I am back from a county bomb-disposal unit. They need a battery-powered tracked robot with a manipulator arm, driven by radio, to fetch suspect objects out of damaged buildings so that nobody has to walk in. Other units want the same, each with its own small changes, so we would build about 40 a year to order.

**What it must do**
- Hold 30 kg in its grip, 1.5 m out from the arm's mounting.
- Carry 670 N of cargo on its back, up and down 45 degree stairs.
- Get onto a single ledge 300 mm high.
- Drive at 10 km/h on flat ground.
- When the stop button on the robot is pressed, all motion must end. Robot and load must then stay where they are, also on the stairs.

**What it must fit**
- Doorways: no wider than 850 mm.
- Lift cars and landings: no longer than 1.05 m with everything folded in, the arm not counted.
- Their van has 222 kg left for it.
- They stock BB-2590 packs: 62 x 112 x 127 mm, 1.4 kg, 14.4 V, 15 Ah, with the socket in the 62 x 112 face. Their chargers are for 42 V nominal. A call-out takes 1.5 kWh.
- The energy supply must be exchanged at the roadside without tools.

**Where it works**
Rain, mud, brick rubble and broken glass. It also waits in a closed van that reaches 60 °C.

**Our side**
We are a machine shop, used to milling and turning, with a jobbing foundry near by. Mould tools are only on the table for pieces that we need at least 150 times a year. Two fitters with hand tools and one hoist put each robot together.

# The design

## What stairs and reach ask for

Two cases size the robot. On 45 degree stairs I expect about 252 kg plus 68 kg of cargo. That is 320 × 9.81 × sin 45° = 2,220 N along the slope, or 182 N m at each track on a 164 mm radius.

At full reach the grip lies 1.74 m from the shoulder (580 mm of upper arm and 1,161 mm beyond the elbow). 30 kg there gives 294 × 1.74 = 512 N m before the arm's own weight.

## Getting onto the ledge: flippers

A plain track climbs little more than the height of its front axle. A 300 mm ledge would need an axle at about that height and a wheel 600 mm across. I keep the axle at 177 mm and add two tracked flippers that turn about it, with tip wheels 585 mm out.

The main tracks have the same 585 mm wheelbase, so the flippers fold back beside them. Main and flipper wheels share one hub on each side, so the flippers need no track motors. One 32 mm hexagon shaft runs through both hollow hubs and turns both flippers. At the clutch's 700 N m it sees 700,000 / (0.188 × 32³) = 114 MPa; quenched and tempered 42CrMo4 yields in shear at about 430.

## Staying upright on stairs: a deck that moves

With a fixed deck and cargo at the back, I estimate the centre of mass 0.26 m behind the drive axle and 0.41 m up. On 45 degrees its weight falls at 0.26 + 0.41 = 0.67 m, behind the last wheel at 0.58 m. The robot tips over backwards.

So deck, battery and arm ride on a linkage of 420 mm. A swing of 120 degrees carries them 0.70 m forward and 0.19 m up. They and the cargo are 188 of the 320 kg, so the weight now falls at about 0.37 m. A second drive tilts the deck against the swing. Stowed, the links lie on padded seats and the deck lies on the links, so neither reducer carries road shocks.

## Two track drives in a narrow hull

Each gearhead with its motor is 220 mm long. End to end the pair needs 440 mm, and there are 302 mm between the gear cases. I turn the two like modules 45 degrees apart about the drive axle, so the motors pass each other with their axes 80 mm apart.

Each motor gives 4.4 N m, 9.2 at peak, through 20:1 and a spur pair of 42 and 62 teeth. That is 29.5:1, and 120 N m rated or 250 peak at 92%. The stairs' 182 N m lie between the two. The brake holds 7 × 29.5 = 206 N m.

The tracks are rubber on an aramid ply that holds their pitch. The acetal rollers are pressed 0.15 mm tight on their bearings. Between 20 and 60 °C they grow about 0.10 mm more than the steel, which leaves 0.05 mm; what tolerances and creep take of that has to be worked out.

## Joint by joint, with 30 kg at full reach

| Joint | Needed, N m (estimate) | Rated / peak |
|---|---|---|
| Swing | 1,680 | 1,050 / 1,900 |
| Tilt | 1,050 | 1,050 / 1,330 |
| Turret, deck tipped steeply | 670 | 280 / 800 |
| Shoulder | 705 | 750 / 1,150 |
| Elbow | 420 | 450 / 650 |

Flippers, swing and tilt use one motor pack on three sizes of reducer, each about 1,700:1 with a slip clutch. Their encoders sit past the clutch, so a slip loses no angle.

A motor at the elbow would add its weight to the shoulder's load. I put it in the turret instead and take its drive through the hollow shoulder and along the upper arm by belt. The shoulder gives 2.1 × 512 × 0.7 = 750 N m.

The wrist roll's gear motor has a brake. Without one, 30 kg held 50 mm off the axis would turn the hand with 15 N m as soon as the power goes; the brake holds 22.

The gripper's worm drives both fingers. At a lead angle of 5.4 degrees it locks itself only while friction stays above 0.09, which grease and shaking can undercut, so it needs a flatter thread. Each finger gets 55 N m, or 340 N at 162 mm. With rubber at a friction of 0.5, the two fingers hold 340 N there against the load's 294 N. The fingertips, 221 mm out, would hold only about 250 N, so a full load must lie further in.

## Nine packs in a slide-out box

Three packs in series give 43.2 V. Six packs hold 1.3 kWh, which is too little; nine hold 1.94 kWh. They sit in a box under the deck that nests in the hull. With the deck raised, two draw latches and a plunger release it to the rear, and its connector mates blind. 
Flat packs could not raise the deck, so the computer keeps 0.1 kWh back from the tracks and the arm. The lift takes 188 × 9.81 × 0.31 = 570 J, or 0.2 Wh before losses. Each robot comes with a second box, which the unit fills beforehand and carries in the van. Neither this reserve nor the second box is in the model yet. If the packs do run flat, a 42 V inlet powers the lift.

## How 40 a year are made

Chassis, linkage, tub and battery box are sand-cast A356. They are hollow shapes that would waste most of a block. Chassis and tub have walls of about 7 mm, and the main milled faces get 2.5 mm of stock.

Plates, housings and arm pieces are 6061-T6, milled, turned or laser-cut. The drive shafts and spur gears are 42CrMo4. Tracks, drive wheels and idler wheels are each needed 160 times a year, so they earn moulds; the wheels are PA6-GF30. The side covers are PA12, sintered without a tool. Motors, reducers, brakes, bearings, belts and electronics are bought; the bare control boards are our own layout.

## Cables and the stop circuit

Only supply and bus go down the hollow left link into the chassis. The supply leads of the arm's drives rise through the hollow turret, while the arm camera's cable loops up outside it. The forearm's supply lead goes on through the shoulder and elbow, inside fixed tubes that keep the fast shafts off it.

The stop button has two contacts. One opens the main contactor. The other removes the line that feeds every gate and brake driver, so the brakes close even while rolling motors keep the supply alive.

## Building and servicing it

1. Build motor packs and drive modules on the bench.
2. Fit the flipper actuator and the linkage to the chassis, then close its sides and slide in the drives.
3. Fit wheels and tracks. Each idler slides 12 mm in so that the guide lugs pass, then out to tension.
4. Hang the deck on the hoist between the links. Its left pin slides in by hand and is bonded, since a press there would load the bearing and the hanging deck.
5. Build the arm on its adapter plate and bolt it on as one unit.

## Check against the brief

- **30 kg at 1.5 m:** missed until the swing's clutch and the fingers have more in hand; they bear only 1.13 and 1.16 times this load. The grip reaches 1.74 m, but swing and turret work above their rating, so such lifts must be short; how short, I still have to derive from the motors' heat. With the deck raised and the load far ahead, the flippers would need about 850 N m and slip at 700. That lift is made with the deck low or the load nearer. From the joints' angles and its inertial sensor, the computer bars poses that could tip the robot, on stairs too, or make the flippers slip; its limits at full load are still to be worked out. The tipping margin to the side is thin and is to be tested, and so is the grip on smooth, wet loads that hang by friction alone.
- **670 N of cargo on 45 degree stairs:** to be tested. The torque lies within the peak for one flight, but motor heating is open: 182 N m against 120 rated makes 2.3 times the heat, and how long the motors bear it must be calculated. The balance rests on estimates.
- **300 mm ledge:** missed until the flippers have a stronger gearbox, and then to be tested. Raising the nose takes about 520 N m, over the flipper gearbox's 400 rating and under its clutch.
- **10 km/h:** designed for 12.9 km/h (1,250 deg/s at 164 mm), with weakened field above 6.5 km/h; to be tested.
- **Stop and hold:** missed in part. On the stairs the track brakes hold 206 N m against 182, a thin margin, and deck and arm have brakes as far as the wrist roll, the gripper only its worm; stopping while on the move there is to be tested. From 10 km/h with cargo each track brake takes about 620 J, which its maker must confirm. The flippers hold only up to their clutch's 700 N m. The wrist roll's brake holds 30 kg up to 75 mm off its axis; a full load further off may turn it, so it needs a stronger brake.
- **Width:** met, 768 mm against 850.
- **Length:** met, about 930 mm against 1,050, from the front cleats to the foot of the rear rest's strut.
- **222 kg:** missed. I estimate 252 kg, and the second battery box adds 20 (12.6 of packs, the rest box, lid and wiring), so the van is 50 kg over; the large swing and tilt reducers and the track drives are most of the excess.
- **1.5 kWh from BB-2590 packs at 42 V nominal:** energy met with new packs, 1.94 kWh, or 1.84 without what is kept back for the deck; below 82% of their capacity they miss it. Full, they reach 50.4 V, and the unit must tell whether its chargers do.
- **Exchange without tools:** to be met with the second box and the reserve, neither of them in the model yet. The charge kept back raises the deck, and the whole box is changed by hand. If the robot is left switched on until that charge is gone too, the lift takes 42 V from outside. Single packs lie under a screwed lid, so changing those takes a tool, and the unit does it beforehand.
- **Rain, mud and 60 °C:** seals and a leak-test port are provided; to be tested.
- **Rubble and broken glass:** not shown; the rubber tracks' resistance to cuts is to be tried on both.
- **Radio:** 2.4 GHz with two antennas; its range in damaged buildings is to be measured.
- **Two fitters, hand tools, one hoist:** open. Pressed bearings and the hub gear, shrunk on 0.05 mm tight, need a press and heat, so our shop must deliver them joined. The swing's pivot pin and the idler wheels are pressed on at the robot, which takes screw-driven tools that are still to be laid out.

What I do next is not yet in the model that follows; all eight points hold up its release:

1. Give each track motor a brake of 1.5 × 182 / 29.5 = 9.3 N m. The gearhead then sees 9.3 × 20 = 186 N m against a peak of 190; a brake slightly over its nominal torque exceeds that, so the gearhead must be stronger too. And I expect such a brake to be 66 mm across, and the motor's bell takes 60, so the bell has to be laid out anew.
2. Set the swing's clutch, now too close to its load, to 1.5 × 1,680 = 2,520 N m and the tilt's to 1,575; check the linkage for both.
3. Work out the computer's limits for poses at full load.
4. Give each finger 2 × 294 × 0.162 = 95 N m, with a stronger motor and a stronger worm gear of flatter thread.
5. Order a flipper gearbox that bears its clutch's 700 N m; it may be heavier.
6. Ask the unit whether 50 kg of other gear, plus what these changes add, can leave the van.
7. Give the wrist roll a stronger brake, with a gear that bears it, and add the second battery box and the computer's reserve.
8. Calculate from their heat how long the motors of tracks, swing and turret bear loads above their rating.

design.py (build123d, millimetres) builds the pieces and their assembly, and ends with product, the parts list, where each made piece names the folder of its shop programs. Its other words: bodies: what moves as one, the first standing still; joins: how the copies of a body hold; joints: a tree, each at 0 in the pose drawn; stops: copies that meet at the end of a range; couples: gears, screws, belts and cables; cables: drawn only; order: each copy with the way it comes from, and how far; show: about six seconds of the product at work; yearly: how many are made in a year; spec: the ratings, loads, sizes and flows of such a product; drives: what moves each axis; tools: tool points with their payload; tolerances: datums, sizes and fits that matter, by piece. Part 1 of 6:

FILE: design.py
import math
from collections import defaultdict
from contextlib import contextmanager
from functools import cache

from build123d import *


def polar(radius, angle, x=0, y=0):
    return x + radius * math.cos(math.radians(angle)), y + radius * math.sin(math.radians(angle))


def circle_of(count, diameter, start=0, x=0, y=0):
    return [polar(diameter / 2, start + 360 * k / count, x, y) for k in range(count)]


def grid(xs, ys):
    return [(x, y) for x in xs for y in ys]


def corners(dx, dy, x=0, y=0):
    return grid((x - dx / 2, x + dx / 2), (y - dy / 2, y + dy / 2))


def both_sides(half):
    """An outline that is symmetric about its x axis, from its upper half."""
    return [*half, *[(x, -y, *r) for x, y, *r in reversed(half) if y]]


# ---------------------------------------------------------------- sizes
# x runs to the rear and y to the robot's right. A size that ends in _U is measured outward from the middle plane.
LEFT, RIGHT = SIDES = (-1, 1)
PITCH = {3: 0.5, 4: 0.7, 5: 0.8, 6: 1, 8: 1.25}
CLEARANCE = {3: 3.4, 4: 4.5, 5: 5.5, 6: 6.6, 8: 9}
HEAD = {3: 5.5, 4: 7, 5: 8.5, 6: 10, 8: 13}
COUNTERBORE = {3: 6.2, 4: 7.8, 5: 9.5, 6: 11, 8: 14}
LEAD_IN = 0.5
PRESS, KEY_FIT = 0.05, 0.03  # interference of made pieces, on the diameter; that of a key in its shaft (P9)
TIGHT, SLIP = -0.02, 0.05  # a dowel's two reamed holes
DOWEL_PLAY = 0.5  # each way, along the slot that takes a dowel where a pilot or another dowel already locates the piece
ROW_ZONE, ROW_SLIP = 0.06, 0.1  # the position tolerance of a long row of dowels, and their room in its holes
STOCK, DRAFT, CAST_WALL = 2.5, 1.2, 7  # sand castings
BEARINGS = {"6000": (10, 26, 8), "6001": (12, 28, 8), "6002": (15, 32, 9), "6005": (25, 47, 12), "6805": (25, 37, 7),
            "6809": (45, 58, 7), "6816": (80, 100, 10), "6907": (35, 55, 10), "32914": (70, 100, 20)}  # ISO 15 and ISO 355
HOUSING = {size: outside - 0.02 for size, (_, outside, _) in BEARINGS.items()}  # N7
# Shafts that are pressed into their bearings are k5 there, and drawn at the nominal size

# Tracks and wheels
WIDTH, WHEELBASE, AXLE_Z, IDLER_Z = 768, 585, 177, 127
SLOPE = math.degrees(math.asin((AXLE_Z - IDLER_Z) / WHEELBASE))
IDLER_X = polar(WHEELBASE, SLOPE)[0]
TRACK_W, MAIN_U, FLIPPER_U = 92, 236, 334
CLEAT, BAND, TOOTH, LUG, LUG_W = 7, 6, 10, 20, 17
TRACK_TEETH, WHEEL_TEETH, TEETH_A_CLEAT = 123, 62, 3
DRIVE_R, IDLER_R = AXLE_Z - CLEAT - BAND, IDLER_Z - CLEAT - BAND
WHEEL_W, GROOVE_W, SPOKES, DRIVE_SWEEP, WHEEL_HUB_D, WHEEL_WALL, WHEEL_DRAFT = 64, 18, 20, 30, 56, 3.5, 0.6
CORD_W, CORD_T, DRIVE_SPOKE = 84, 1.5, 4  # the ply of aramid cord that holds the track's pitch
SPOKE_ROOT, DRIVE_WHEEL_HUB_D = 2, 75  # the fillet between each spoke and its hub
GATE_NOTCH = 1  # in the end of one tooth of the drive wheel's spline, so that the gate's vestige stays below the hub's face
SLACK, TAKE_UP = 12, 3  # an idler or tip wheel slides in for the track's lugs to pass, and out to tension it
AXLE_D, AXLE_END, EAR = 25, 12.1, 10
CARRIER_SCREWS = corners(80, 44)
WASHER_D, WASHER_T, WASHER_SUNK = {6: (6.4, 12), 8: (8.4, 15)}, 1.6, {6: 8, 8: 9.8}  # hardened washers, ISO 7089 and ISO 7092, bridge the slots that tension the tracks
WASHER_SLOT = {m: outside + 0.5 for m, (_, outside) in WASHER_D.items()}
ROLLERS, ROLLER_PITCH, ROLLER_D, RAIL_X, RAIL_T = 8, 46, 42, 311, 16.6
ROLLER_Z, RAIL_Z = CLEAT + BAND + TOOTH + ROLLER_D / 2, 66
ROLLER_XS = [ROLLER_PITCH * (k - (ROLLERS - 1) / 2) for k in range(ROLLERS)]
RAIL_SCREWS, RAIL_WEB = [(ROLLER_PITCH * k, -2) for k in range(-3, 4)], (6, 13)
RAIL_OUTER, ROLLER_SEAT, ROLLER_SHOULDER, ROLLER_HOLE = (81.4, 89.4), 7, 80, 10.1  # each roller's pin lies in both walls of the rail
ROLLER_PRESS = 0.15  # of its bearings: acetal outgrows steel, and the seats must grip in the heat too

# Chassis, seen from the left as (x, z)
CHASSIS_U, PLATE_U, BELLY, CHASSIS_TOP, CHASSIS_REAR = 177, 187, 80, 265, 655
NOSE = [(150, CHASSIS_TOP, 20), (33, 403, 105), (-131, 403, 105), (-135, AXLE_Z), (-132, BELLY, 85)]
CHASSIS_SIDE = [*NOSE, (CHASSIS_REAR - 3, BELLY, 20), (CHASSIS_REAR, AXLE_Z), (CHASSIS_REAR - 3, CHASSIS_TOP, 20)]
LEFT_HUMP, RIGHT_HUMP, LEFT_BAY, FLIPPER_SEAT, SEAT_WALL = -142, 68, -106, -39, 12
RIM, RIM_LINE, RIM_DEEP, RIM_SCREWS = 14, 8, 20, 16
SIDE_COVER = [(182, 80, 14), (466, 80, 14), (466, 228, 22), (182, 264, 14)]
SIDE_COVER_SCREWS, SIDE_COVER_U = [(324, 239), (244, 87), (425, 87), (459, 160)], 274
AMPLIFIERS, HARNESS_HOLE, HARNESS_D, CABLE_GAP = [(290, 150), (385, 150)], (222, 208), 54, (138, 262)
RESISTOR, RESISTOR_SCREWS, FUSE_BLOCK, FUSE_BLOCK_SCREWS = (360, 205), corners(168, 36), (220, 138), grid([0], (-34, 34))
DOOR_X, DOOR_T, DOOR_Z, DOOR_SCREWS, DOOR_PIN = 657, 32, 145, [(673, 235)], (673, 165)
BREATHER, TEST_PORT = (108, -164), (400, -165)  # on the left hump's slope, and on the left sponson
MEMBER, MEMBER_COVER, MEMBER_COVER_Y, MEMBER_COVER_SCREWS = (596, 646, BELLY + 6, 134), (25, 70, 2), 20, corners(16, 58)  # the rear cross member, and the cover over its cable port
HUMP_POCKETS, HUMP_POCKET = (45, 95, 145), (116, 178, 42, 4)  # round the lower pivot: inside and outside diameter, angle and depth

# Drive module
GEAR_M, GEAR_Z, PINION_Z, SPLINE_Z, GEAR_FACE, GEARHEAD_RATIO = 2, 62, 42, 32, 20, 20
MOTOR_X = GEAR_M * (GEAR_Z + PINION_Z) / 2
BAY_LEAN, SPLAY = 4.5, 22.5  # the two like modules are turned apart about the drive axis, so that their motors pass each other
DRIVE_ANGLE = {s: BAY_LEAN - s * SPLAY for s in SIDES}
BAYS = both_sides([(47, 89, 25), (165, 89, 40)])  # the cross housing is deepened for both motors and their leads
CASE_BOSS_U, CASE_U, CASE_FLOOR_U, GEAR_U, SPIGOT_U, DRIVE_PLATE_U, PLATE_BOSS_U, BEARING_BOSS = 139, 151, 162, 163, 184, 200, 215, 112
GEAR_ROOM_D, PINION_ROOM_D, CASE_WALL, CASE_LUG, CASE_LUG_R = 131, 91, 3.5, (-68, 25), 8
HUB_BEARINGS, HUB_SHIM, HUB_SEAL_U = (142, 186), 0.5, 208  # tapered rollers, shimmed to 0.02 to 0.05 of end play
HUB_SHOULDER_U, HUB_END_U, SLEEVE_D = 216, 354, 45
BUSH_FLANGE, SLEEVE_SEAL, END_FLOAT = 7, (52, 4), 1
DRIVE_PLATE_SCREWS = both_sides([polar(80, 145), polar(76, 85), polar(56, 75, MOTOR_X), polar(56, 28, MOTOR_X)])
DRIVE_PLATE_DOWELS = [polar(83, 180), polar(56, 0, MOTOR_X)]
CASE_SCREWS = both_sides([CASE_LUG, (66, 49), (66, 36)])
GEARHEAD_D, GEARHEAD_L, GEARHEAD_ADAPTER, GEARHEAD_SCREWS = 80, 90, 24, circle_of(8, 66)

# Servo motor and actuator module
MOTOR_SQUARE, MOTOR_BODY, MOTOR_FLANGE, MOTOR_L, MOTOR_PILOT = 76, 70, 78, 100, 40
MOTOR_SHAFT, MOTOR_STUB, STATOR_D, MOTOR_SCREWS = 15, 30, 64, corners(61, 61)
TRACK_STATOR_D, TRACK_STACK = 68, 30  # a track motor's stator is wider, and longer by so much
BRAKE_SHOULDER, RING_SHOULDER, SHAFT_FLAT, LEAD_HOLE_Z = 68, 83, 6.2, 60  # the shoulders set the air gaps of brake (0.2) and encoder
ACTUATOR_D, ACTUATOR_PILOT, ACTUATOR_GEARS, ACTUATOR_FLANGE, ACTUATOR_L, ACTUATOR_NOSE = 112, 76, 42, 48, 96, 13.5
ACTUATOR_SCREWS, HEX, STUB_HEX, STUB_BORE = circle_of(6, 101, 30), 32, 50, 22
ACTUATOR_DOWELS = circle_of(6, 98)
FLIPPER_DOWELS = [(x, y) for x, y in ACTUATOR_DOWELS if abs(y) > 1]  # a track motor passes close by
# The swing's and the tilt's reducers take the same motor pack, and are measured in its frame:
# the diameters of case, pilot, output flange and gear room; the heights of the seat, the case's two ends, the output's face and the floor of its hexagon
SWING_GEAR = dict(case=190, pilot=150, output=130, room=160, seat=-7, ends=(-19, 37), face=-19.5, socket=21, screws=circle_of(12, 176, 15), dowels=circle_of(2, 176))
TILT_GEAR = dict(case=156, pilot=114, output=110, room=126, seat=-14, ends=(-66, 0), face=-68, socket=-19, screws=[polar(70, a + b) for a in (0, 180) for b in range(-40, 41, 16)], dowels=[polar(70, 56), polar(70, 124)])
TILT_GEAR_HEADS, PACK_THREAD = -54, 11
BRAKE_D, TRACK_BRAKE_D, BELL_WALL, WIRE_WAY, WIRE_WAY_Z = 52, 60, 6, (12, 3.5), (MOTOR_BODY - 3, 86)
MOTOR_REAR, ACTUATOR_REAR, SPRING_GAP, OUTPUT_ENCODER = 88, 80.5, 1, (70, 90.5)  # where the rear bearings begin; the room for their wave springs

# Flippers, from the drive axis toward the tip
FLIPPER_IN_U, DISH_U, FLIPPER_BOSS_U = 370, 376, 358
FLIPPER_SIDE = both_sides([(-95, 30, 45), (-60, 88, 60), (10, 116, 50), (135, 98, 12), (152, 112, 10), (415, 90, 10), (440, 74, 12), (468, 70, 6)])
STAR_SCREWS, STAR_D, STAR_PILOT, STAR_SHOULDER_U = circle_of(7, 88), 66, 62, HUB_END_U + BUSH_FLANGE + END_FLOAT
SUPPORT_X, SUPPORT_L, SUPPORT_PITCH = 290, 290, 45
SUPPORT_SCREWS, SCALLOPS, SCALLOP_D = [(SUPPORT_PITCH * (k - 2.5), -40) for k in range(6)], [(SUPPORT_PITCH * (k - 2), -17) for k in range(5)], 40
SUPPORT_LEG, SUPPORT_HEEL = 18, -75  # its heel bears on the plate as far behind the screws as the track stands off it
HAND_HOLD, HAND_HOLD_EDGE = (232, 122, 36), 1.5
BRACKET_X, BRACKET_SCREWS = (411, 468), corners(32, 92, 435)

# Linkage, from its lower pivot
SWING, STOW, LINK = (-20, 292), 15, 420
TILT = polar(LINK, STOW, *SWING)
LINK_Y, LINK_T, LINK_W, LINK_ROOT, LINK_FOOT, LINK_WALLS = -30, 24, 54, 76, 72, (5, 8)
LINK_TOP, LINK_TAPER = {LEFT: 118, RIGHT: 161}, (60, 200)  # both links deepen into their roots, to carry the deck's roll
CRANK = {LEFT: ((130, 230), (130, 230)), RIGHT: ((154, 287), (148, 280))}  # of the inner and the outer face
CRANK_R = {LEFT: (200, 80), RIGHT: (40, 40)}  # the lower and the upper bend; the hollow link's are wide, to spare its thin flanges
LINK_BELOW = {LEFT: LINK_W / 2, RIGHT: LINK_ROOT / 2}
RIGHT_LINK_BELLY = [(140, -LINK_ROOT / 2), (175, -48), (300, -48), (335, -LINK_ROOT / 2)]  # the tilt's torque twists this crank
RIGHT_LINK_NECK = (260, 370)  # between these its back rises to the root's depth again, to take that torque from the head
TUBE_D, TUBE_Y, HEAD_D, LEFT_HEAD, RIGHT_HEAD, LEFT_FOOT = 70, (-140, 66), 84, (-173, -143), (126, 160), (78, -94)
PIVOT_D, PIVOT_L, LINK_CAP_SCREWS = 35, 28, circle_of(6, 70, 30)
SWING_HEX = 64  # the length of the hexagon in the cross tube
LINK_SEAT_H, LINK_SEAT_T, LINK_SEAT_SCREWS, LINK_PAD = 82, 26, grid((-33, 33), [0]), (40, 24, 3)  # stowed, each link lies on a seat on its sponson
STUB_SCREWS = [(0, 35), (LINK, sum(RIGHT_HEAD) / 2)]
TILT_PIN_D, TILT_PIN_FACE, TILT_PIN_BOSS, TILT_PIN_END, TILT_PIN_L, TILT_CLIP = 32, -138.5, -110, -103, 52, (30.3, 40, 3, 4.5)

# Deck and battery, seen from above
TUB_TOP, DECK_TOP, ADAPTER_TOP, TUB_FLOOR, WELL_FLOOR, FLOOR_T = 473, 485, 497, 378, 334, 8
KEEL, WELL_X, TUB_X, SKIRT_Z, SOCKET_X = (75, 584, -141, 74), (280, 490), 140, 375, 486
TUB_COVER_U, TUB_COVER_T = {LEFT: 188, RIGHT: 185}, 12
TILT_FACE_Y, TILT_WALL_Y, GEAR_RELIEF = 70, 54, (76, 66, 128, 7)  # the wall that carries the tilt's reducer, and the room for this in the deck plate
ANTENNA_BOX, ANTENNA_BOX_Z = (490, 560, 140), 436
TUB_COVER_X, TUB_COVER_Z, TUB_COVER_SCREWS = {LEFT: 356, RIGHT: TILT[0]}, 400, grid((-93, 93), (-12, 20, 52))
DECK_SCREWS = [*grid((160, 262, 508, 566), (-160, 97)), *grid([66], (-110, 45))]
ADAPTER = both_sides([(33, 100, 60), (72, 232, 20), (269, 224, 200), (431, 194, 200), (621, 192, 30)])
ADAPTER_SCREWS = [*grid((86, 178, 267), (-206, 206)), *grid((400, 480), (-184, 184))]
COMPUTER, POWER_BOARD, TILT_SERVO, RADIO, CONTACTOR = (195, -80), (195, 14), (TILT[0], -65), (533, -56), (533, 30)
COMPUTER_SCREWS, RADIO_SCREWS, CONTACTOR_SCREWS = corners(130, 70), grid([0], (-44, 44)), grid((-28, 28), [0])
STOP_BOX, PANEL, CAMERA, CAMERA_PLUG, SOCKET = (-104, 400), (0, 425), (LINK_Y, 425), (-112, 436), (LINK_Y, 357)
STOP_SCREWS, PANEL_SCREWS, SOCKET_SCREWS = [(22, -6), (-16, 22)], corners(108, 40), grid((-26, 26), [0])
DECK_REST_X, DECK_REST_YS, DECK_REST_SCREWS = (91, 119), [LINK_Y + s * (LINK_FOOT + LINK_T / 2) for s in SIDES], grid((98, 112), [0])
WINDOW, HATCH_T, HATCH_SCREWS = [(205, -150), (316, 0), (205, 150)], 3, [*grid([214], (-122, 0, 122)), *grid([258], (-63, 63)), (304, 0)]
HARD_POINTS = grid((340, 455), (-149, 149))  # all lie outside the sealed tub
DRAINS, DRAIN_DEEP = [(535, 630, -4, 4), *[(x, x + 8, *sorted((s * y, s * 240))) for x, y in ((208, 130), (326, 165)) for s in SIDES]], 3  # under the adapter, from each window
PACK, PACK_SOCKET, PACK_PLUG = (62, 112, 127), (0, 32), (22, 16)  # BB-2590: its socket lies in the 62 x 112 face
BATTERY_X, BATTERY_W, BATTERY_TOP, LID_T, LID_W, PLUG_CHANNEL, BOX_DRAFT = (202, 579), 148, 311, 10, 160, 40, 1.05
LID_SCREWS = [*grid((BATTERY_X[0] + 4, BATTERY_X[1] - 4.5), (LINK_Y - 45, LINK_Y + 45)), *grid([421], (LINK_Y - 69, LINK_Y + 69))]
HANDLE_Z, HANDLE_SCREWS, STRAP_X, STRAP_SCREWS = 262, grid((-47, 47), [0]), 400, grid([0], (-56, 56))
BUMPER, BUMPER_Z, BUMPERS = (24, 56, 3), BELLY + 30, (-48, -16, 16, 48)  # ribs of rubber, low on both ends of the box
GUIDE_X, GUIDE_L, GUIDE_U, GUIDE_SCREWS, LATCH_SCREWS, LATCH_Z = 387, 330, (75, 96), grid((-50, 0, 50), [88]), (85, 125), 297
GUIDE_SEAT = 302  # under the heads of the screws that the battery hangs on
GUIDE_STOPS, GUIDE_FLARE = grid((-143, 143), [317]), (15, 3)  # in front a screw stops the lid; at the rear a plunger catches it on its way out
PACK_FLOOR, LINER, END_PAD, SIDE_PAD, FOAM_T, FOAM_GAP = BELLY + 5, (216, 108), (100, 70), (100, 44), 3, 2

# Rear rest
REST_X, POSTS, POST, BLOCKS, BLOCK, BAR_Z, BAR_D = 579, (-190, 50, 170), (54, 20), (-120, 120), (100, 84), 722, 20
POST_SCREWS, BLOCK_SCREWS, BLADE_SCREWS = [(0, 18), (0, 66)], grid([0], (-18, 18)), [(32, 10), (84, 12)]
FORK_SCREWS = (13, 37)
FORKS, FORK_W, LEVER, STRUT_FOOT, FOOT_Y, FOOT_W = ((-160, 24), (112, 32)), 50, (58, -40), (733, 514), -35, 30
FOOT_SCREWS, ANTENNAS = grid([613], (FOOT_Y - 8, FOOT_Y + 8)), [(512, 50), (520, 165)]

# Turret, from its axis: the arm points to -x, and heights are above the floor
TURRET_X, YAW = 105, -10
TURRET_FACE, PEDESTAL_TOP, BASE_Z, BASE_FLOOR, BASE_TOP, FLOOR_TOP, SHOULDER_Z = 528, 547, 553, 563, 603, 615, 780
TURRET_BASE = [(-88, -88, 84), (38, -88, 84), (216, -46, 8), (216, 142, 8), (-88, 142, 30)]
PEDESTAL_SCREWS, BASE_SCREWS = circle_of(8, 109, 22.5), [(-81, 60), (-10, -81), (110, -64), (209, -12), (209, 112), (100, 135), (-45, 135)]
TURRET_MOTOR, ARM_MOTORS, ARM_MOTOR_Z = (153, 53), (-60, 60), 660
MOTOR_CHEEK, SHOULDER_PLATE, FAR_CHEEK, BELT_COVER_Y = (-45, -33), (0, 14), (130, 142), 194
CHEEK_SCREWS = {MOTOR_CHEEK: (-55, 20, 160), SHOULDER_PLATE: (-68, -28, 28, 92), FAR_CHEEK: (-20, 20, 75, 170)}
BARREL_D, DRUM_D, DRUM_Y, BARREL_SCREWS = 146, 200, 98, circle_of(6, 135)
BELT_COVER, BELT_COVER_SCREWS = [(-96, 626, 28), (96, 626, 28), (78, 860, 70), (-78, 860, 70)], [(-84.5, 700), (84.5, 700), (0, 632), (0, 854)]
SHOULDER_FLANGE_Y, ARM_SCREWS, THROUGH_SHAFT = 80, circle_of(8, 60, 22.5), (25, 17)
SHOULDER_DOWELS, ELBOW_DOWELS, DRUM_REGISTER = circle_of(8, 66), circle_of(4, 66), 2
TURRET_TUBE, GUARD_TUBE, ARM_CABLES, TUBE_BOSS = (22, 19), (14, 11), circle_of(4, 9.5, 45), 10  # they stand still inside the fast shafts, and keep these off the cables
UPPER_ARM = 580
BELT_W, BELT_T, SHOULDER_BELT_Y, ELBOW_BELT_Y, TURRET_BELT_Z, ARM_BELT_Z = 15, 3, 153, 173, 593.5, 28
PULLEY, PITCH_LINE, PULLEY_KEY, KEY_SEAT = {16: 24.3, 20: 30.7, 36: 56.2, 40: 62.5, 64: 100.7}, 0.57, (5, 3, 14), 1.8  # HTD 5M: teeth, and the diameter over them; keys to DIN 6885-3
PULLEY_SCREW = 6  # the length of each pulley's set screw, which ends below the floor of the grooves
# Belts: the teeth of both pulleys, where the second lies, how far along and on which side the tensioner stands, and the belt's length
BELTS = {"Turret belt": (40, 20, TURRET_MOTOR, 104, 1, 490), "Shoulder belt": (64, 20, (ARM_MOTORS[0], SHOULDER_Z - ARM_MOTOR_Z), 82, 1, 500),
         "Elbow belt": (40, 20, (ARM_MOTORS[1], SHOULDER_Z - ARM_MOTOR_Z), 72, -1, 435), "Arm belt": (36, 36, (UPPER_ARM, 0), 70, 1, 1350)}
TENSIONER_L, ECCENTRIC = 20, 3.5
SERVO_BOARD, SERVO_SCREWS, SPREADER_T = (68, 50), corners(60, 42), 6
TRACK_BOARD, TRACK_BOARD_POSTS, DUMP_PLUG = (68, 110), corners(60, 102), (27, 38)
GAP_PADS = {"Gap pad": (22, 26, 10), "Track gap pad": (36, 48, 4)}  # length, width and where the middle lies
POWER_SIZE, POWER_SCREWS, BOARD_T, BOARD_CORNER = (150, 76), grid((-70, 30, 70), (-33, 33)), 1.6, 5
SUPPLY_END, MOTOR_END, CAN_PORT = -28, 28, (-6, 20.5)  # the terminals of a servo board
MOTOR_STUDS = grid([MOTOR_END], (-10.4, 0, 10.4))
POWER_PLUGS = {"inlet": (22, -14), "tilt": (-38, 14), "contactor": (-10, 28), "stop": (-12, -28), "computer": (-35, -28), "arm": grid((-62, -50), (-10, 14))}
BUS_PLUGS = {"computer": (14, 31), "arm": [(-67, 2), (-54, 2), (-41, 2), (-37, -6)], "tilt": (-37, -14), "chassis": (7, -30)}  # CAN and RUN
SERVO_BOX, SERVO_BOX_SCREWS = (86, 62, 54), [(-18, 27), (18, 27)]
TURRET_BOX, TURRET_BOX_AT, TURRET_BOX_SCREWS = (78, 100, 56), (147, 794), corners(68, 90)
BOX_LID_T, LID_TAB, LID_TAB_SCREWS, CHEEK_CABLES = 4, (80, 740, 796), [(92, 750), (92, 785)], (0, 638)
ARM_CAMERA, ARM_CAMERA_SCREWS = (-148, 745), grid((-20, 20), [0])
# Hollow-shaft reducers: output, pilot and case diameters; heights of the pilot, seat and back; bolt circles; input shaft
TURRET_GEAR = dict(output=100, pilot=112, case=145, heights=(25, 35, 55), inner=(8, 80, 8), outer=(12, 130), shaft=(35, 24, 10, 75), key=TURRET_BELT_Z - TURRET_FACE)
SHOULDER_GEAR = dict(output=120, pilot=136, case=190, heights=(10, 18, 50), inner=(8, 102, 8), outer=(8, 174), shaft=(40, 30, 10, 82), key=SHOULDER_BELT_Y - SHOULDER_FLANGE_Y, register=76)
ELBOW_GEAR = dict(output=80, pilot=104, case=140, heights=(5, 17, 55), inner=(8, 60, 8), outer=(12, 124), shaft=(*THROUGH_SHAFT, -32, 54), key=5 - ARM_BELT_Z, dowels=ELBOW_DOWELS)

# Arm
LIFT, DROOP, ARM_R, ARM_Z, ARM_FLOOR, ARM_COVER_Z = 49, 30, 46, (3, 45), 17, 60
ARM_COVER_SCREWS = [*grid([10 + 80 * k for k in range(8)], (-41, 41)), (-41, 0), (UPPER_ARM + 41, 0)]
ARM_WALL, ARM_COVER_DOWELS = 10, grid([50 + 80 * k for k in range(7)], (-41, 41))  # the dowels pass the shear that makes arm and cover one box in torsion
FOREARM_W, FOREARM_REAR, ROOT_END, FOREARM_END, FOREARM_H, ROOT_R = 72, -58, 265, 525, 80, 76
ROOT = [(FOREARM_REAR, -32), (ROOT_END, -32), (ROOT_END, FOREARM_H / 2), (210, 93), (FOREARM_REAR, 93)]
ROOT_SCREWS = [(-54, 89), (75, 89), (205, 89), (261, 30), (261, -28), (170, -28), (80, -28)]
LID_SCREWS_ARM, FOREARM_SERVOS = grid((271, 353, 435, 519), (-35, 35)), [(108, 30), (182, 22)]
CAP_DEEP, CAP_SCREWS, WRIST_SCREWS = 26, grid([70], (16, 56)), corners(43, 48)
WRIST_BLOCK, WRIST_BLOCK_SCREWS, TUBE_STRAP_T = (40, 60, 66), grid([FOREARM_END - 20], (24, 48)), 6
WRIST_L, WRIST_NOSE, WRIST_WEB, WRIST_BORE, WRIST_WIRE, COLLAR_L, COLLAR_D = 205, 58, (150, 156), 52, (0, 23.5), 66, 74
COLLAR_SCREWS, GEARMOTOR_SCREWS, PALM_SCREWS = circle_of(4, 62, 45), circle_of(4, 28, 45), circle_of(4, 36, 45)
PALM_X, PALM_L, PALM_W, CHEEK_T, GRIP_SCREWS = FOREARM_END + WRIST_L + COLLAR_L + 18, 150, 44, 6, circle_of(4, 28)
WORM_M, WORM_D, WORM_WHEEL_Z, WORM_L, WORM_FACE = 3, 32, 21, 56, 20
FINGER_AT, FINGER_L, FINGER_BOSS, FINGER_PIN_R, OPENING = (PALM_L + 36, (WORM_D + WORM_M * WORM_WHEEL_Z) / 2), 241, 19, 13, 42
FINGER_PINS, JAW_PAD = grid((-FINGER_PIN_R, FINGER_PIN_R), [0]), (40, 26, 3)
JAW = JAW_PAD[2] + 0.1 - FINGER_AT[1]
CRADLE = [(113, -38), (161, -20), (FINGER_L - JAW_PAD[0], JAW), (FINGER_L, JAW)]  # the fingertips hook in ahead of a round load
PALM_CHEEK_SCREWS = grid((52, PALM_L - 16), (-34, 34))
WORM_BUSH, WORM_HEX, WORM_SHOULDER = (14, 18, 10), 8, 34  # bore, outside and length of its two bushes
WORM_BLOCK = (FINGER_AT[0] + WORM_SHOULDER + 2, FINGER_AT[0] + WORM_SHOULDER + 20)
WORM_BLOCK_SCREWS = grid([sum(WORM_BLOCK) / 2], (-8, 8))


# ---------------------------------------------------------------- sketches
def outline(points):
    """A closed sketch through corners (x, y) or (x, y, radius)."""
    ends = []
    for before, here, after in zip([points[-1], *points], points, [*points[1:], points[0]]):
        corner, radius = Vector(*here[:2]), here[2] if len(here) > 2 else 0
        back, on = (Vector(*before[:2]) - corner).normalized(), (Vector(*after[:2]) - corner).normalized()
        half = math.radians(back.get_angle(on)) / 2
        reach = radius / math.tan(half)
        ends.append((corner + back * reach, radius and corner + (back + on).normalized() * radius * (1 / math.sin(half) - 1), corner + on * reach))
    edges = []
    for (start, middle, end), following in zip(ends, [*ends[1:], ends[0]]):
        if isinstance(middle, Vector):
            edges.append(Edge.make_three_point_arc(start, middle, end))
        if (following[0] - end).length > 1e-6:
            edges.append(Edge.make_line(end, following[0]))
    return facing_up(edges)


def facing_up(edges):
    face = Face(Wire(edges))
    return face if face.normal_at().Z > 0 else -face


def rect(x0, x1, y0, y1, r=0):
    return outline([(x0, y0, r), (x1, y0, r), (x1, y1, r), (x0, y1, r)])


def plate(length, width, r=0, x=0, y=0):
    return rect(x - length / 2, x + length / 2, y - width / 2, y + width / 2, r)


def disc(d, x=0, y=0):
    return Face(Wire.make_circle(d / 2, Plane((x, y, 0))))


def hexagon(across):
    return outline(circle_of(6, across / math.cos(math.pi / 6)))


def flatted(d, flat=1):
    """A shaft's section with one flat toward +y."""
    y = d / 2 - flat
    x = math.sqrt(d * d / 4 - y * y)
    return facing_up([Edge.make_three_point_arc((-x, y), (0, -d / 2), (x, y)), Edge.make_line((x, y), (-x, y))])


def pear(r0, r1, length, x=0, y=0):
    """Two circles along x and their tangents."""
    lean = math.degrees(math.acos((r0 - r1) / length))
    a, b, c, d = polar(r0, lean, x, y), polar(r0, -lean, x, y), polar(r1, -lean, x + length, y), polar(r1, lean, x + length, y)
    return facing_up([Edge.make_three_point_arc(a, (x - r0, y), b), Edge.make_line(b, c), Edge.make_three_point_arc(c, (x + length + r1, y), d), Edge.make_line(d, a)])


def dowel_slots(points, d, fixed=(0, 0)):
    """They point at the fixed place: each dowel takes torque, and is free in its distance from there."""
    slot = pear((d + SLIP) / 2, (d + SLIP) / 2, 2 * DOWEL_PLAY, -DOWEL_PLAY)
    return [Location((x, y, 0), math.degrees(math.atan2(y - fixed[1], x - fixed[0]))) * slot for x, y in points]


def inset(sketch, by):
    return facing_up(sketch.outer_wire().offset_2d(-by, Kind.INTERSECTION).edges())


def rounded(sketch, radius):
    """The sketch with its sharp corners filleted."""
    face = sketch.faces()[0]
    ways = lambda v: [e.tangent_at(0 if (e.position_at(0) - Vector(v)).length < 1e-4 else 1) for e in face.edges() if min((e.position_at(t) - Vector(v)).length for t in (0, 1)) < 1e-4]
    return face.fillet_2d(radius, [v for v in face.vertices() if len(w := ways(v)) == 2 and abs(w[0].dot(w[1])) < 0.99])


def teeth(module, count, backlash=0.1, play=0, root_blend=0.25):
    """Involute teeth of 20 degrees, the first on +x. With play it is the socket for a spline."""
    pitch_r, involute = module * count / 2, lambda a: math.tan(a) - a
    base, tip, root = pitch_r * math.cos(math.radians(20)), pitch_r + module + play, pitch_r - 1.25 * module + play
    half = lambda r: math.degrees((math.pi * module / 2 - backlash + 2 * play) / (2 * pitch_r) + involute(math.radians(20)) - involute(math.acos(min(base / r, 1))))
    foot, step, edges = root + 0.3 * module, 360 / count, []
    toe = min(half(foot) + math.degrees(root_blend * module / root), 0.47 * step)
    for a in (step * k for k in range(count)):
        for way in (-1, 1):
            edges.append(Edge.make_three_point_arc(*(polar(r, a + way * half(r)) for r in (foot, pitch_r, tip))))
            edges.append(Edge.make_line(polar(foot, a + way * half(foot)), polar(root, a + way * toe)))
        edges.append(Edge.make_three_point_arc(*(polar(tip, a + way * half(tip)) for way in (-1, 0, 1))))
        edges.append(Edge.make_line(polar(root, a + toe), polar(root, a + step - toe)))
    return facing_up(edges)


def half_section(points):
    """The half section of a turned piece through (diameter, z) or (diameter, z, chamfer)."""
    spots, out = [Vector(p[0] / 2, 0, p[1]) for p in points], []
    for k, (spot, point) in enumerate(zip(spots, points)):
        neighbours = (spots[k - 1], spots[(k + 1) % len(spots)])
        out += [spot + (other - spot).normalized() * point[2] for other in neighbours] if len(point) > 2 else [spot]
    return Face(Wire.make_polygon(out))


# ---------------------------------------------------------------- features of the part that is being built
def frame(origin=(0, 0, 0), x=(1, 0, 0), z=(0, 0, 1)):
    return Location(Plane(origin, x_dir=x, z_dir=z))


X, Y, Z = (1, 0, 0), (0, 1, 0), (0, 0, 1)
HERE, OVER = Location(), frame(z=(0, 0, -1))
FROM_LEFT = frame(z=(0, -1, 0))  # sketch (x, z), height -y
FROM_RIGHT = frame(z=(0, 1, 0))  # sketch (x, -z), height y
FROM_REAR = frame(x=(0, 1, 0), z=(1, 0, 0))  # sketch (y, z), height x
FROM_FRONT = frame(x=(0, -1, 0), z=(-1, 0, 0))  # sketch (-y, z), height -x


def over(points):
    """The same points, seen from the other face."""
    return [(x, -y) for x, y in points]


def pad(sketch, z0, z1, on=HERE, draft=0, mode=Mode.ADD):
    """Extrudes one sketch or several from z0 to z1; with draft they narrow on the way."""
    faces = [f if z1 > z0 else -f for s in (sketch if isinstance(sketch, list) else [sketch]) for f in s.faces()]
    extrude([on * Pos(0, 0, z0) * f for f in faces], amount=abs(z1 - z0), taper=draft, mode=mode)


def pocket(sketch, z0, z1, on=HERE, draft=0):
    pad(sketch, z0, z1, on, draft, Mode.SUBTRACT)


def turn(points, mode=Mode.ADD):
    revolve(half_section(points), Axis.Z, mode=mode)


def bore(points, steps, on=HERE):
    """Stepped holes: steps are (diameter, z) from the mouth down, with an optional chamfer."""
    tool = Solid.revolve(half_section([(0, steps[0][1]), *steps, (0, steps[-1][1])]), 360, Axis.Z)
    with Locations(*[on * Pos(x, y) for x, y in points]):
        add(tool, mode=Mode.SUBTRACT)


def holes(points, d, top, bottom, on=HERE):
    bore(points, [(d, top), (d, bottom)], on)


def seat(points, d, top, bottom, on=HERE):
    """A fitted bore with its lead-in."""
    bore(points, [(d + 2 * LEAD_IN, top), (d, top - math.copysign(LEAD_IN, top - bottom)), (d, bottom)], on)


def tapped(points, m, top, depth, on=HERE):
    """Blind threads, with the tap drill's run-out. A through thread is a hole of the major diameter."""
    core = m - PITCH[m]
    bore(points, [(m, top), (m, top - depth), (core, top - depth), (core, top - depth - 2 * PITCH[m])], on)


def counterbored(points, m, top, bottom, on=HERE, deep=None):
    floor = top - (deep or m + 0.5)
    bore(points, [(COUNTERBORE[m], top), (COUNTERBORE[m], floor), (CLEARANCE[m], floor), (CLEARANCE[m], bottom)], on)


def countersunk(points, m, top, bottom, on=HERE):
    """For ISO 10642 heads."""
    bore(points, [(2.24 * m, top), (CLEARANCE[m], top - (2.24 * m - CLEARANCE[m]) / 2), (CLEARANCE[m], bottom)], on)


def sleeve(inside, outside, z0, z1):
    turn([(inside, z0), (outside, z0), (outside, z1), (inside, z1)])


def mirrored(piece):
    with BuildPart() as part:
        add(piece.mirror(Plane.XZ))
    return part.part


# ---------------------------------------------------------------- tracks and wheels
def track_stations():
    """A place for each tooth on the inside of the band, with x pointing outward."""
    lean, run = math.radians(SLOPE), IDLER_X
    big, small = DRIVE_R * (math.pi / 2 + lean), IDLER_R * (math.pi / 2 - lean)
    lap, stations = 2 * (big + run + small), []
    for k in range(TRACK_TEETH):
        s = lap * k / TRACK_TEETH
        way, s = (1, s) if s < lap / 2 else (-1, lap - s)
        if s < big:
            angle = 180 - math.degrees(s / DRIVE_R)
            x, y = polar(DRIVE_R, angle)
        elif s < big + run:
            angle = 90 - SLOPE
            x, y = polar(s - big, -SLOPE, *polar(DRIVE_R, angle))
        else:
            angle = math.degrees((lap / 2 - s) / IDLER_R)
            x, y = polar(IDLER_R, angle, WHEELBASE)
        stations.append(Location((x, way * y, 0), way * angle))
    return stations


def toothed(stations, play=0):
    """The line of the track's teeth, from stations that run clockwise."""
    shape = [(0, 4.5 + play), (-TOOTH - play, 2.5 + play), (-TOOTH - play, -2.5 - play), (0, -4.5 - play)]
    return outline([tuple((at * Pos(x, y)).position)[:2] for at in stations for x, y in shape][::-1])


@cache
def make_track_cord():
    """It is laid on the lands of the mould's core, and the rubber flows through it into the teeth"""
    with BuildPart() as part:
        pad(pear(DRIVE_R + CORD_T, IDLER_R + CORD_T, WHEELBASE) - pear(DRIVE_R, IDLER_R, WHEELBASE), -CORD_W / 2, CORD_W / 2)
    return part.part


@cache
def make_track():
    stations = track_stations()
    cleat = outline([(BAND - 1, -4), (BAND + CLEAT, -3), (BAND + CLEAT, 3), (BAND - 1, 4)])
    lug = outline([(-TOOTH, 2.5), (-LUG, 2), (-LUG, -2), (-TOOTH, -2.5)])
    with BuildPart() as part:
        pad(Face(pear(DRIVE_R + BAND, IDLER_R + BAND, WHEELBASE).outer_wire(), [toothed(stations).outer_wire()]), -TRACK_W / 2, TRACK_W / 2)
        pad([at * cleat for at in stations[::TEETH_A_CLEAT]], 3 - TRACK_W / 2, TRACK_W / 2 - 3)
        # The guide lugs stand in the middle, where the mould parts, and not along the edges
        pad([at * lug for at in stations[::TEETH_A_CLEAT]], -LUG_W / 2, LUG_W / 2)
        add(make_track_cord(), mode=Mode.SUBTRACT)
    return part.part


def curved_spokes(hub_r, rim_r, sweep, thick):
    """Springy spokes that leave the hub square and sweep round to the rim."""
    flank = lambda way: [polar(r, a + way * math.degrees(thick / 2 / r) * k) for r, a, k in ((hub_r, 0, 1), ((hub_r + rim_r) / 2, sweep / 4, 1.1), (rim_r, sweep, 1.6))]
    a, b = flank(-1), flank(1)
    spoke = facing_up([Edge.make_three_point_arc(*a), Edge.make_line(a[2], b[2]), Edge.make_three_point_arc(*b[::-1]), Edge.make_line(b[0], a[0])])
    return [Rot(0, 0, 360 * k / SPOKES) * spoke for k in range(SPOKES)]


def spoked_hub(hub_d, spokes):
    """The hub and its spokes as one sketch, with a fillet on both sides of each root."""
    face = (disc(hub_d) + spokes).faces()[0]
    return face.fillet_2d(SPOKE_ROOT, [v for v in face.vertices() if abs(Vector(v).length - hub_d / 2) < 1e-3])


def drafted_hub(d, z0, z1):
    """The half section of a wheel's hub, which is widest where the mould parts."""
    return [(0, z0), *[(d - 2 * abs(z) * math.tan(math.radians(WHEEL_DRAFT)), z) for z in (z0, 0, z1)], (0, z1)]


def lug_groove(floor, out):
    """A wheel's groove, with round corners and with draft for the mould's slides."""
    wide = GROOVE_W / 2 + (out - floor) / 2 * math.tan(math.radians(1))
    section = outline(both_sides([(floor / 2, GROOVE_W / 2, WHEEL_WALL / 2), (out / 2, wide)]))
    return Solid.revolve(Plane.XZ * section, 360, Axis.Z)


def inside_of_rim(floor, tread):
    """The half section of all that lies within a rim: it steps in under the groove."""
    half, step, wall = WHEEL_W / 2, GROOVE_W / 2 + WHEEL_WALL, 2 * WHEEL_WALL
    side = [(tread - wall + 0.7, half), (tread - wall, step), (floor - wall + 0.4, step), (floor - wall, 0)]
    return [(0, half), *side, *[(d, -z) for d, z in side[-2::-1]], (0, -half)]


DRIVE_GROOVE, IDLER_GROOVE = 2 * (DRIVE_R - LUG - 1), 2 * (IDLER_R - LUG - 1)
WHEEL_HUB_Z = ((MAIN_U - FLIPPER_U) / 2, HUB_END_U - FLIPPER_U)


@cache
def make_drive_wheel():
    half, root = WHEEL_W / 2, 2 * (DRIVE_R - TOOTH - 0.8)
    line = toothed([Rot(0, 0, 180 - 360 * k / WHEEL_TEETH) * Pos(DRIVE_R - 0.2, 0) for k in range(WHEEL_TEETH)], 0.5)
    core, shut_core = [outline(both_sides([(root / 2 + 7.5, 0.9), mouth])) for mouth in ((root / 2 - 5, 2.4), (root / 2 - 1, 1.9))]
    landings = {int((360 * k / SPOKES + DRIVE_SWEEP - 1.5) * WHEEL_TEETH / 360) % WHEEL_TEETH for k in range(SPOKES)}  # the teeth behind which a spoke meets the rim
    with BuildPart() as part:
        for way in SIDES:
            pad(line, way * (GROOVE_W / 2 - 1), way * half, draft=WHEEL_DRAFT)
        pad(disc(root - 2), -GROOVE_W / 2, GROOVE_W / 2)
        turn(inside_of_rim(DRIVE_GROOVE, root), Mode.SUBTRACT)
        for way in SIDES:  # each tooth is cored out, and open to the inside but for where a spoke lands
            pocket([Rot(0, 0, 360 * (k + 0.5) / WHEEL_TEETH) * (shut_core if k in landings else core) for k in range(WHEEL_TEETH)], way * half, way * (GROOVE_W / 2 + WHEEL_WALL - 0.5), draft=WHEEL_DRAFT)
        with BuildPart(mode=Mode.PRIVATE) as spokes:
            pad(spoked_hub(DRIVE_WHEEL_HUB_D, curved_spokes(36.5, root / 2 - 2, DRIVE_SWEEP, DRIVE_SPOKE)), 0, half - 2, draft=WHEEL_DRAFT)
            mirror(about=Plane.XY)
            turn([(0, WHEEL_HUB_Z[1] - 1), (124, WHEEL_HUB_Z[1] - 1), (root - 20, half), (0, half)], Mode.SUBTRACT)  # dished
        add(spokes.part)
        add(lug_groove(DRIVE_GROOVE, 2 * DRIVE_R + 4), mode=Mode.SUBTRACT)
        turn(drafted_hub(DRIVE_WHEEL_HUB_D, *WHEEL_HUB_Z))
        loft([Pos(0, 0, z) * teeth(GEAR_M, SPLINE_Z, play=0.12 + 0.011 * abs(z)) for z in (WHEEL_HUB_Z[0], 0, WHEEL_HUB_Z[1])], ruled=True, mode=Mode.SUBTRACT)
        pocket(outline([(0, 0), (DRIVE_WHEEL_HUB_D, 0), polar(DRIVE_WHEEL_HUB_D, 360 / SPLINE_Z)]), WHEEL_HUB_Z[0], WHEEL_HUB_Z[0] + GATE_NOTCH)
    return part.part


@cache
def idler_moulding():
    """Its bore has draft, and is bored after."""
    half, tread, hub = WHEEL_W / 2, 2 * (IDLER_R - TOOTH) - 0.2, WHEEL_HUB_D + 2 * WHEEL_WALL
    with BuildPart() as part:
        turn([(0, -half), (tread - 0.5, -half), (tread, -GROOVE_W / 2), (tread, GROOVE_W / 2), (tread - 0.5, half), (0, half)])
        turn(inside_of_rim(IDLER_GROOVE, tread), Mode.SUBTRACT)
        with BuildPart(mode=Mode.PRIVATE) as spokes:
            pad(spoked_hub(hub, curved_spokes(WHEEL_HUB_D / 2 + 1.5, tread / 2 - 2, 32, WHEEL_WALL)), 0, half - 1, draft=WHEEL_DRAFT)
            mirror(about=Plane.XY)
            turn([(0, 13), (hub + 4, 13), (tread - 12, half), (0, half)], Mode.SUBTRACT)  # dished
        add(spokes.part)
        turn(drafted_hub(hub, -half, 14))
        turn([(0, -half), (WHEEL_HUB_D - 0.2, -half), (WHEEL_HUB_D - 0.9, 0), (WHEEL_HUB_D - 0.6, 14), (0, 14)], Mode.SUBTRACT)
        add(lug_groove(IDLER_GROOVE, tread + 4), mode=Mode.SUBTRACT)
    return part.part


@cache
def make_idler_wheel():
    with BuildPart() as part:
        add(idler_moulding())
        holes([(0, 0)], WHEEL_HUB_D, 14, -WHEEL_W / 2)
    return part.part


@cache
def make_wheel_hub():
    half, d, fit = WHEEL_W / 2, WHEEL_HUB_D - 0.1, HOUSING["6005"]
    with BuildPart() as part:
        turn([(fit, -half, LEAD_IN), (d, -half, 1), (d, 14), (62, 14), (62, 17, 1), (fit, 17, LEAD_IN), (fit, 0), (41, 0), (41, 12 - half), (fit, 12 - half)])
    return part.part


@cache
def make_wheel_axle():
    back = -TRACK_W / 2
    with BuildPart() as part:
        turn([(0, back - 3), (46, back - 3, 1), (46, back), (AXLE_D + PRESS, back), (AXLE_D + PRESS, -WHEEL_W / 2 - 1), (AXLE_D, -WHEEL_W / 2 - 0.5), (AXLE_D, AXLE_END, 1), (0, AXLE_END)])
        tapped([(0, 0)], 8, AXLE_END, 16)
    return part.part


@cache
def make_end_washer():
    with BuildPart() as part:
        turn([(0, 0), (31, 0, LEAD_IN), (31, 2), (44, 2), (44, 7, 1), (0, 7)])
        countersunk([(0, 0)], 8, 7, 0)
    return part.part


def axle_boss(x, middle):
    """The boss and bore for a wheel axle, where the wheel's middle plane is at that height."""
    back = middle - TRACK_W / 2
    pad(disc(31, x), back + EAR, middle - WHEEL_W / 2)
    seat([(x, 0)], AXLE_D, back, middle - WHEEL_W / 2)


def tension_slots(points, d, way):
    """Way is 1 in the piece that slides, and -1 in the one that it slides on."""
    return [pear(d / 2, d / 2, SLACK + TAKE_UP, x - (TAKE_UP if way > 0 else SLACK), y) for x, y in points]


@cache
def make_idler_carrier():
    """It slides on its slots to tension the main track"""
    back = MAIN_U - TRACK_W / 2
    with BuildPart() as part:
        pad(rect(-53, 62, -34, 34, 10), PLATE_U, back + EAR)
        holes([(0, 0)], 48, back, PLATE_U)
        axle_boss(0, MAIN_U)
        pocket(tension_slots(CARRIER_SCREWS, WASHER_SLOT[6], 1), back + EAR, back + EAR - WASHER_SUNK[6])
        pocket(tension_slots(CARRIER_SCREWS, CLEARANCE[6], 1), back + EAR, PLATE_U)
    return part.part


ROLLER_AXES, RAIL_END, RAIL_FOOT = grid(ROLLER_XS, [ROLLER_Z - RAIL_Z]), ROLLER_XS[-1] + 12, ROLLER_Z - RAIL_Z - 11

def rail_side():
    return outline([(-RAIL_END, RAIL_FOOT, 8), (RAIL_END, RAIL_FOOT, 8), (RAIL_END, -6, 8), (RAIL_END - 19, RAIL_WEB[1], 8), (19 - RAIL_END, RAIL_WEB[1], 8), (-RAIL_END, -6, 8)])


def rail_scallops():
    """They let the mud out, and the driver in."""
    return [rect(x - 11, x + 11, RAIL_FOOT - 10, RAIL_WEB[0] - 1, 9) for x, _ in RAIL_SCREWS]


@cache
def make_bogie_rail():
    """A channel, open below."""
    inside, outside = RAIL_OUTER
    with BuildPart() as part:
        pad(rail_side(), 0, outside)
        pocket(rect(-RAIL_END, RAIL_END, RAIL_FOOT, RAIL_WEB[0]), RAIL_T, inside)
        pocket(rail_scallops(), inside, outside)
        holes(RAIL_SCREWS, CLEARANCE[6], RAIL_T, 0)
        holes(ROLLER_AXES, ROLLER_HOLE, outside, RAIL_T - ROLLER_SEAT)
        holes(ROLLER_AXES, 8, RAIL_T, 0)
    return part.part


@cache
def make_bogie_roller():
    """It runs on a sealed ball bearing in each end."""
    half, groove, (_, fit, wide) = WHEEL_W / 2, GROOVE_W / 2, BEARINGS["6000"]
    end = [(20, groove), (ROLLER_D - 0.2, groove), (ROLLER_D - 0.2, half, 1), (fit - ROLLER_PRESS, half, LEAD_IN), (fit - ROLLER_PRESS, half - wide), (20, half - wide), (20, half - wide - 1), (14, half - wide - 1)]
    with BuildPart() as part:
        turn([*[(d, -z, *edge) for d, z, *edge in reversed(end)], *end])
    return part.part


# ---------------------------------------------------------------- chassis
def on_rim(shares):
    line = inset(outline(CHASSIS_SIDE), RIM_LINE).outer_wire()
    return [tuple(round(v, 1) for v in line.position_at(share))[:2] for share in shares]


def rim_screws():
    return on_rim([(k + 0.5) / RIM_SCREWS for k in range(RIM_SCREWS)])


def rim_dowels():
    return on_rim((0.125, 0.625))


def rim_slot():
    """In each side plate, one dowel has a round hole and the other this slot."""
    fixed, free = rim_dowels()
    return dowel_slots([free], 6, fixed)[0]


def breather_face():
    (x0, z0, _), (x1, z1, _), (x, y) = *NOSE[:2], BREATHER
    return frame((x, y, z0 + (x - x0) * (z1 - z0) / (x1 - x0)), (x0 - x1, 0, z0 - z1), (z1 - z0, 0, x0 - x1))


def across(sketch, y0, y1, mode=Mode.ADD):
    """Extrudes a side view from y0 to y1."""
    pad(sketch, -y0, -y1, FROM_LEFT, mode=mode)


def about_axle(sketch):
    return Location((0, AXLE_Z, 0), BAY_LEAN) * sketch


def chassis_sections():
    """Side views of the left sponson, the flipper actuator's case, the cross housing and the rear cross member."""
    sponson = outline([(138, BELLY), *CHASSIS_SIDE[-3:], (138, CHASSIS_TOP)])
    case, housing = rounded(disc(144) + outline(BAYS), 4), outline(both_sides([(-38, 38, 37), (BAYS[0][0], 38, 12), *BAYS[:2]]))
    return sponson, about_axle(case), about_axle(housing), rect(*MEMBER, 12)


def link_seat_place(s):
    """Where the underside of that link stands a seat's height above the sponson, as (x, y)."""
    rise = CHASSIS_TOP + LINK_SEAT_H + (LINK_PAD[2] + LINK_BELOW[s]) / math.cos(math.radians(STOW)) - SWING[1]
    return round(SWING[0] + rise / math.tan(math.radians(STOW)), 1), LINK_Y + s * (LINK_TOP[s] + LINK_T / 2)


@cache
def chassis_rooms():
    """What the cores leave hollow: both side pockets and the passages that join them."""
    side, (sponson, case, housing, member), face = outline(CHASSIS_SIDE), chassis_sections(), CHASSIS_U + STOCK
    with BuildPart() as part:
        across(inset(side, RIM), -face, RIM_DEEP - CHASSIS_U)
        across(inset(side, CAST_WALL), RIM_DEEP - CHASSIS_U, LEFT_HUMP - CAST_WALL)
        across(inset(sponson, CAST_WALL), LEFT_HUMP - CAST_WALL, LEFT_BAY - CAST_WALL)
        across(inset(case, CAST_WALL), LEFT_HUMP - CAST_WALL, FLIPPER_SEAT - STOCK)
        across(inset(about_axle(outline(BAYS)), CAST_WALL), FLIPPER_SEAT - STOCK, FLIPPER_SEAT + SEAT_WALL)
        across(disc(ACTUATOR_PILOT - 2 * STOCK, 0, AXLE_Z), FLIPPER_SEAT - STOCK, FLIPPER_SEAT + SEAT_WALL - 5)
        across(inset(housing, CAST_WALL), FLIPPER_SEAT + SEAT_WALL, RIGHT_HUMP + CAST_WALL)
        across(disc(62, 0, AXLE_Z), FLIPPER_SEAT, FLIPPER_SEAT + SEAT_WALL)
        across(inset(member, CAST_WALL), LEFT_BAY - CAST_WALL, RIGHT_HUMP + CAST_WALL)
        across(inset(side, CAST_WALL), RIGHT_HUMP + CAST_WALL, CHASSIS_U - RIM_DEEP)
        across(inset(side, RIM), CHASSIS_U - RIM_DEEP, face)
        across(disc(SWING_GEAR["case"] + 2, *SWING), RIGHT_HUMP, RIGHT_HUMP + SEAT_WALL + STOCK, Mode.SUBTRACT)  # seat of the swing's reducer
        across(disc(SWING_GEAR["pilot"] - 2 * STOCK, *SWING), RIGHT_HUMP, RIGHT_HUMP + SEAT_WALL + STOCK)
        across(disc(TRACK_BRAKE_D + 2 * BELL_WALL + 5, *polar(MOTOR_X, DRIVE_ANGLE[LEFT], 0, AXLE_Z)), RIGHT_HUMP - 1, RIGHT_HUMP + SEAT_WALL + STOCK)  # the left motor ends here
        for s in SIDES:  # bosses under the links' seats
            x, y = link_seat_place(s)
            across(rect(x - 42, x + 42, CHASSIS_TOP - 18, CHASSIS_TOP + 5, 4), y - s * 9, s * (CHASSIS_U - 5), Mode.SUBTRACT)
        across(inset(side, CAST_WALL) & disc(60, *CABLE_GAP), LEFT_HUMP - CAST_WALL, 6 - CHASSIS_U)  # the deck's cables pass between rim and gear case
        across(disc(56, *SWING), LEFT_HUMP - 14, LEFT_HUMP, Mode.SUBTRACT)  # boss of the pivot pin
        across(disc(PIVOT_D - 2 * STOCK, *SWING), LEFT_HUMP - 14, LEFT_HUMP)
    return part.part


@cache
def chassis_body():
    """The casting's outside, with stock on its two faces."""
    side, (sponson, case, housing, member), face = outline(CHASSIS_SIDE), chassis_sections(), CHASSIS_U + STOCK
    with BuildPart() as part:
        across(side, -face, LEFT_HUMP)
        across(side, RIGHT_HUMP, face)
        across(sponson, LEFT_HUMP, LEFT_BAY)
        across(case, LEFT_HUMP, FLIPPER_SEAT + SEAT_WALL)
        across(housing, FLIPPER_SEAT + SEAT_WALL, RIGHT_HUMP)
        across(member, LEFT_BAY, RIGHT_HUMP)
    return part.part


MEMBER_TOP = Pos(sum(MEMBER[:2]) / 2, MEMBER_COVER_Y, MEMBER[3])


@cache
def make_chassis():
    swing_seat = RIGHT_HUMP + SEAT_WALL
    with BuildPart() as part:
        add(chassis_body())
        add(chassis_rooms(), mode=Mode.SUBTRACT)
        for on, spots in ((FROM_LEFT, rim_screws()), (FROM_RIGHT, over(rim_screws()))):
            pocket(plate(2000, 2000), CHASSIS_U, CHASSIS_U + STOCK, on)
            tapped(spots, 6, CHASSIS_U, 12, on)
        holes(rim_dowels(), 6 + TIGHT, CHASSIS_U, CHASSIS_U - 10, FROM_LEFT)
        holes(over(rim_dowels()), 6 + TIGHT, CHASSIS_U, CHASSIS_U - 10, FROM_RIGHT)
        holes([(0, 0)], 12, 0, -RIM, breather_face())
        holes([TEST_PORT], 8, CHASSIS_TOP, CHASSIS_TOP - RIM)
        holes([(0, 0)], 14, 0, -CAST_WALL - 2, MEMBER_TOP)
        holes(MEMBER_COVER_SCREWS, 3, 0, -CAST_WALL - 2, MEMBER_TOP)
        bore([(0, AXLE_Z)], [(ACTUATOR_D + 4, STOCK - FLIPPER_SEAT), (ACTUATOR_D + 4, -FLIPPER_SEAT), (ACTUATOR_PILOT, -FLIPPER_SEAT), (ACTUATOR_PILOT, -FLIPPER_SEAT - 7)], FROM_LEFT)
        holes(moved(ACTUATOR_SCREWS, 0, AXLE_Z), 6, -FLIPPER_SEAT, -FLIPPER_SEAT - SEAT_WALL, FROM_LEFT)
        holes(moved(FLIPPER_DOWELS, 0, AXLE_Z), 8 + TIGHT, -FLIPPER_SEAT, -FLIPPER_SEAT - 8, FROM_LEFT)
        holes([SWING], PIVOT_D, 14 - LEFT_HUMP, -LEFT_HUMP, FROM_LEFT)
        holes([SWING], 46, 14 - LEFT_HUMP, 12 - LEFT_HUMP, FROM_LEFT)
        holes(over([SWING]), SWING_GEAR["case"] + 3, swing_seat + STOCK, swing_seat, FROM_RIGHT)
        holes(over([SWING]), SWING_GEAR["pilot"], swing_seat, RIGHT_HUMP - 1, FROM_RIGHT)
        tapped(over(moved(SWING_GEAR["screws"], *SWING)), 8, swing_seat, SEAT_WALL + 2.5, FROM_RIGHT)
        holes(over(moved(SWING_GEAR["dowels"], *SWING)), 8 + TIGHT, swing_seat, RIGHT_HUMP, FROM_RIGHT)
        tapped([p for s in SIDES for p in moved(LINK_SEAT_SCREWS, *link_seat_place(s))], 6, CHASSIS_TOP, 12)
    return part.part


@cache
def make_member_cover():
    with BuildPart() as part:
        pad(plate(*MEMBER_COVER[:2], 4), 0, MEMBER_COVER[2])
        holes(MEMBER_COVER_SCREWS, CLEARANCE[3], MEMBER_COVER[2], 0)
    return part.part


def moved(points, x, y, angle=0):
    return [tuple((Location((x, y, 0), angle) * Pos(*p)).position)[:2] for p in points]


SWING_RECESS = (93, PLATE_U - 3)  # in the right plate, for the end of the swing's motor


def hump_pockets():
    inside, outside, angle, _ = HUMP_POCKET
    sector = rounded((disc(outside) - disc(inside)) & outline([(0, 0), polar(outside, -angle / 2), polar(outside, angle / 2)]), 7)
    return [Location((*SWING, 0), a) * sector for a in HUMP_POCKETS]
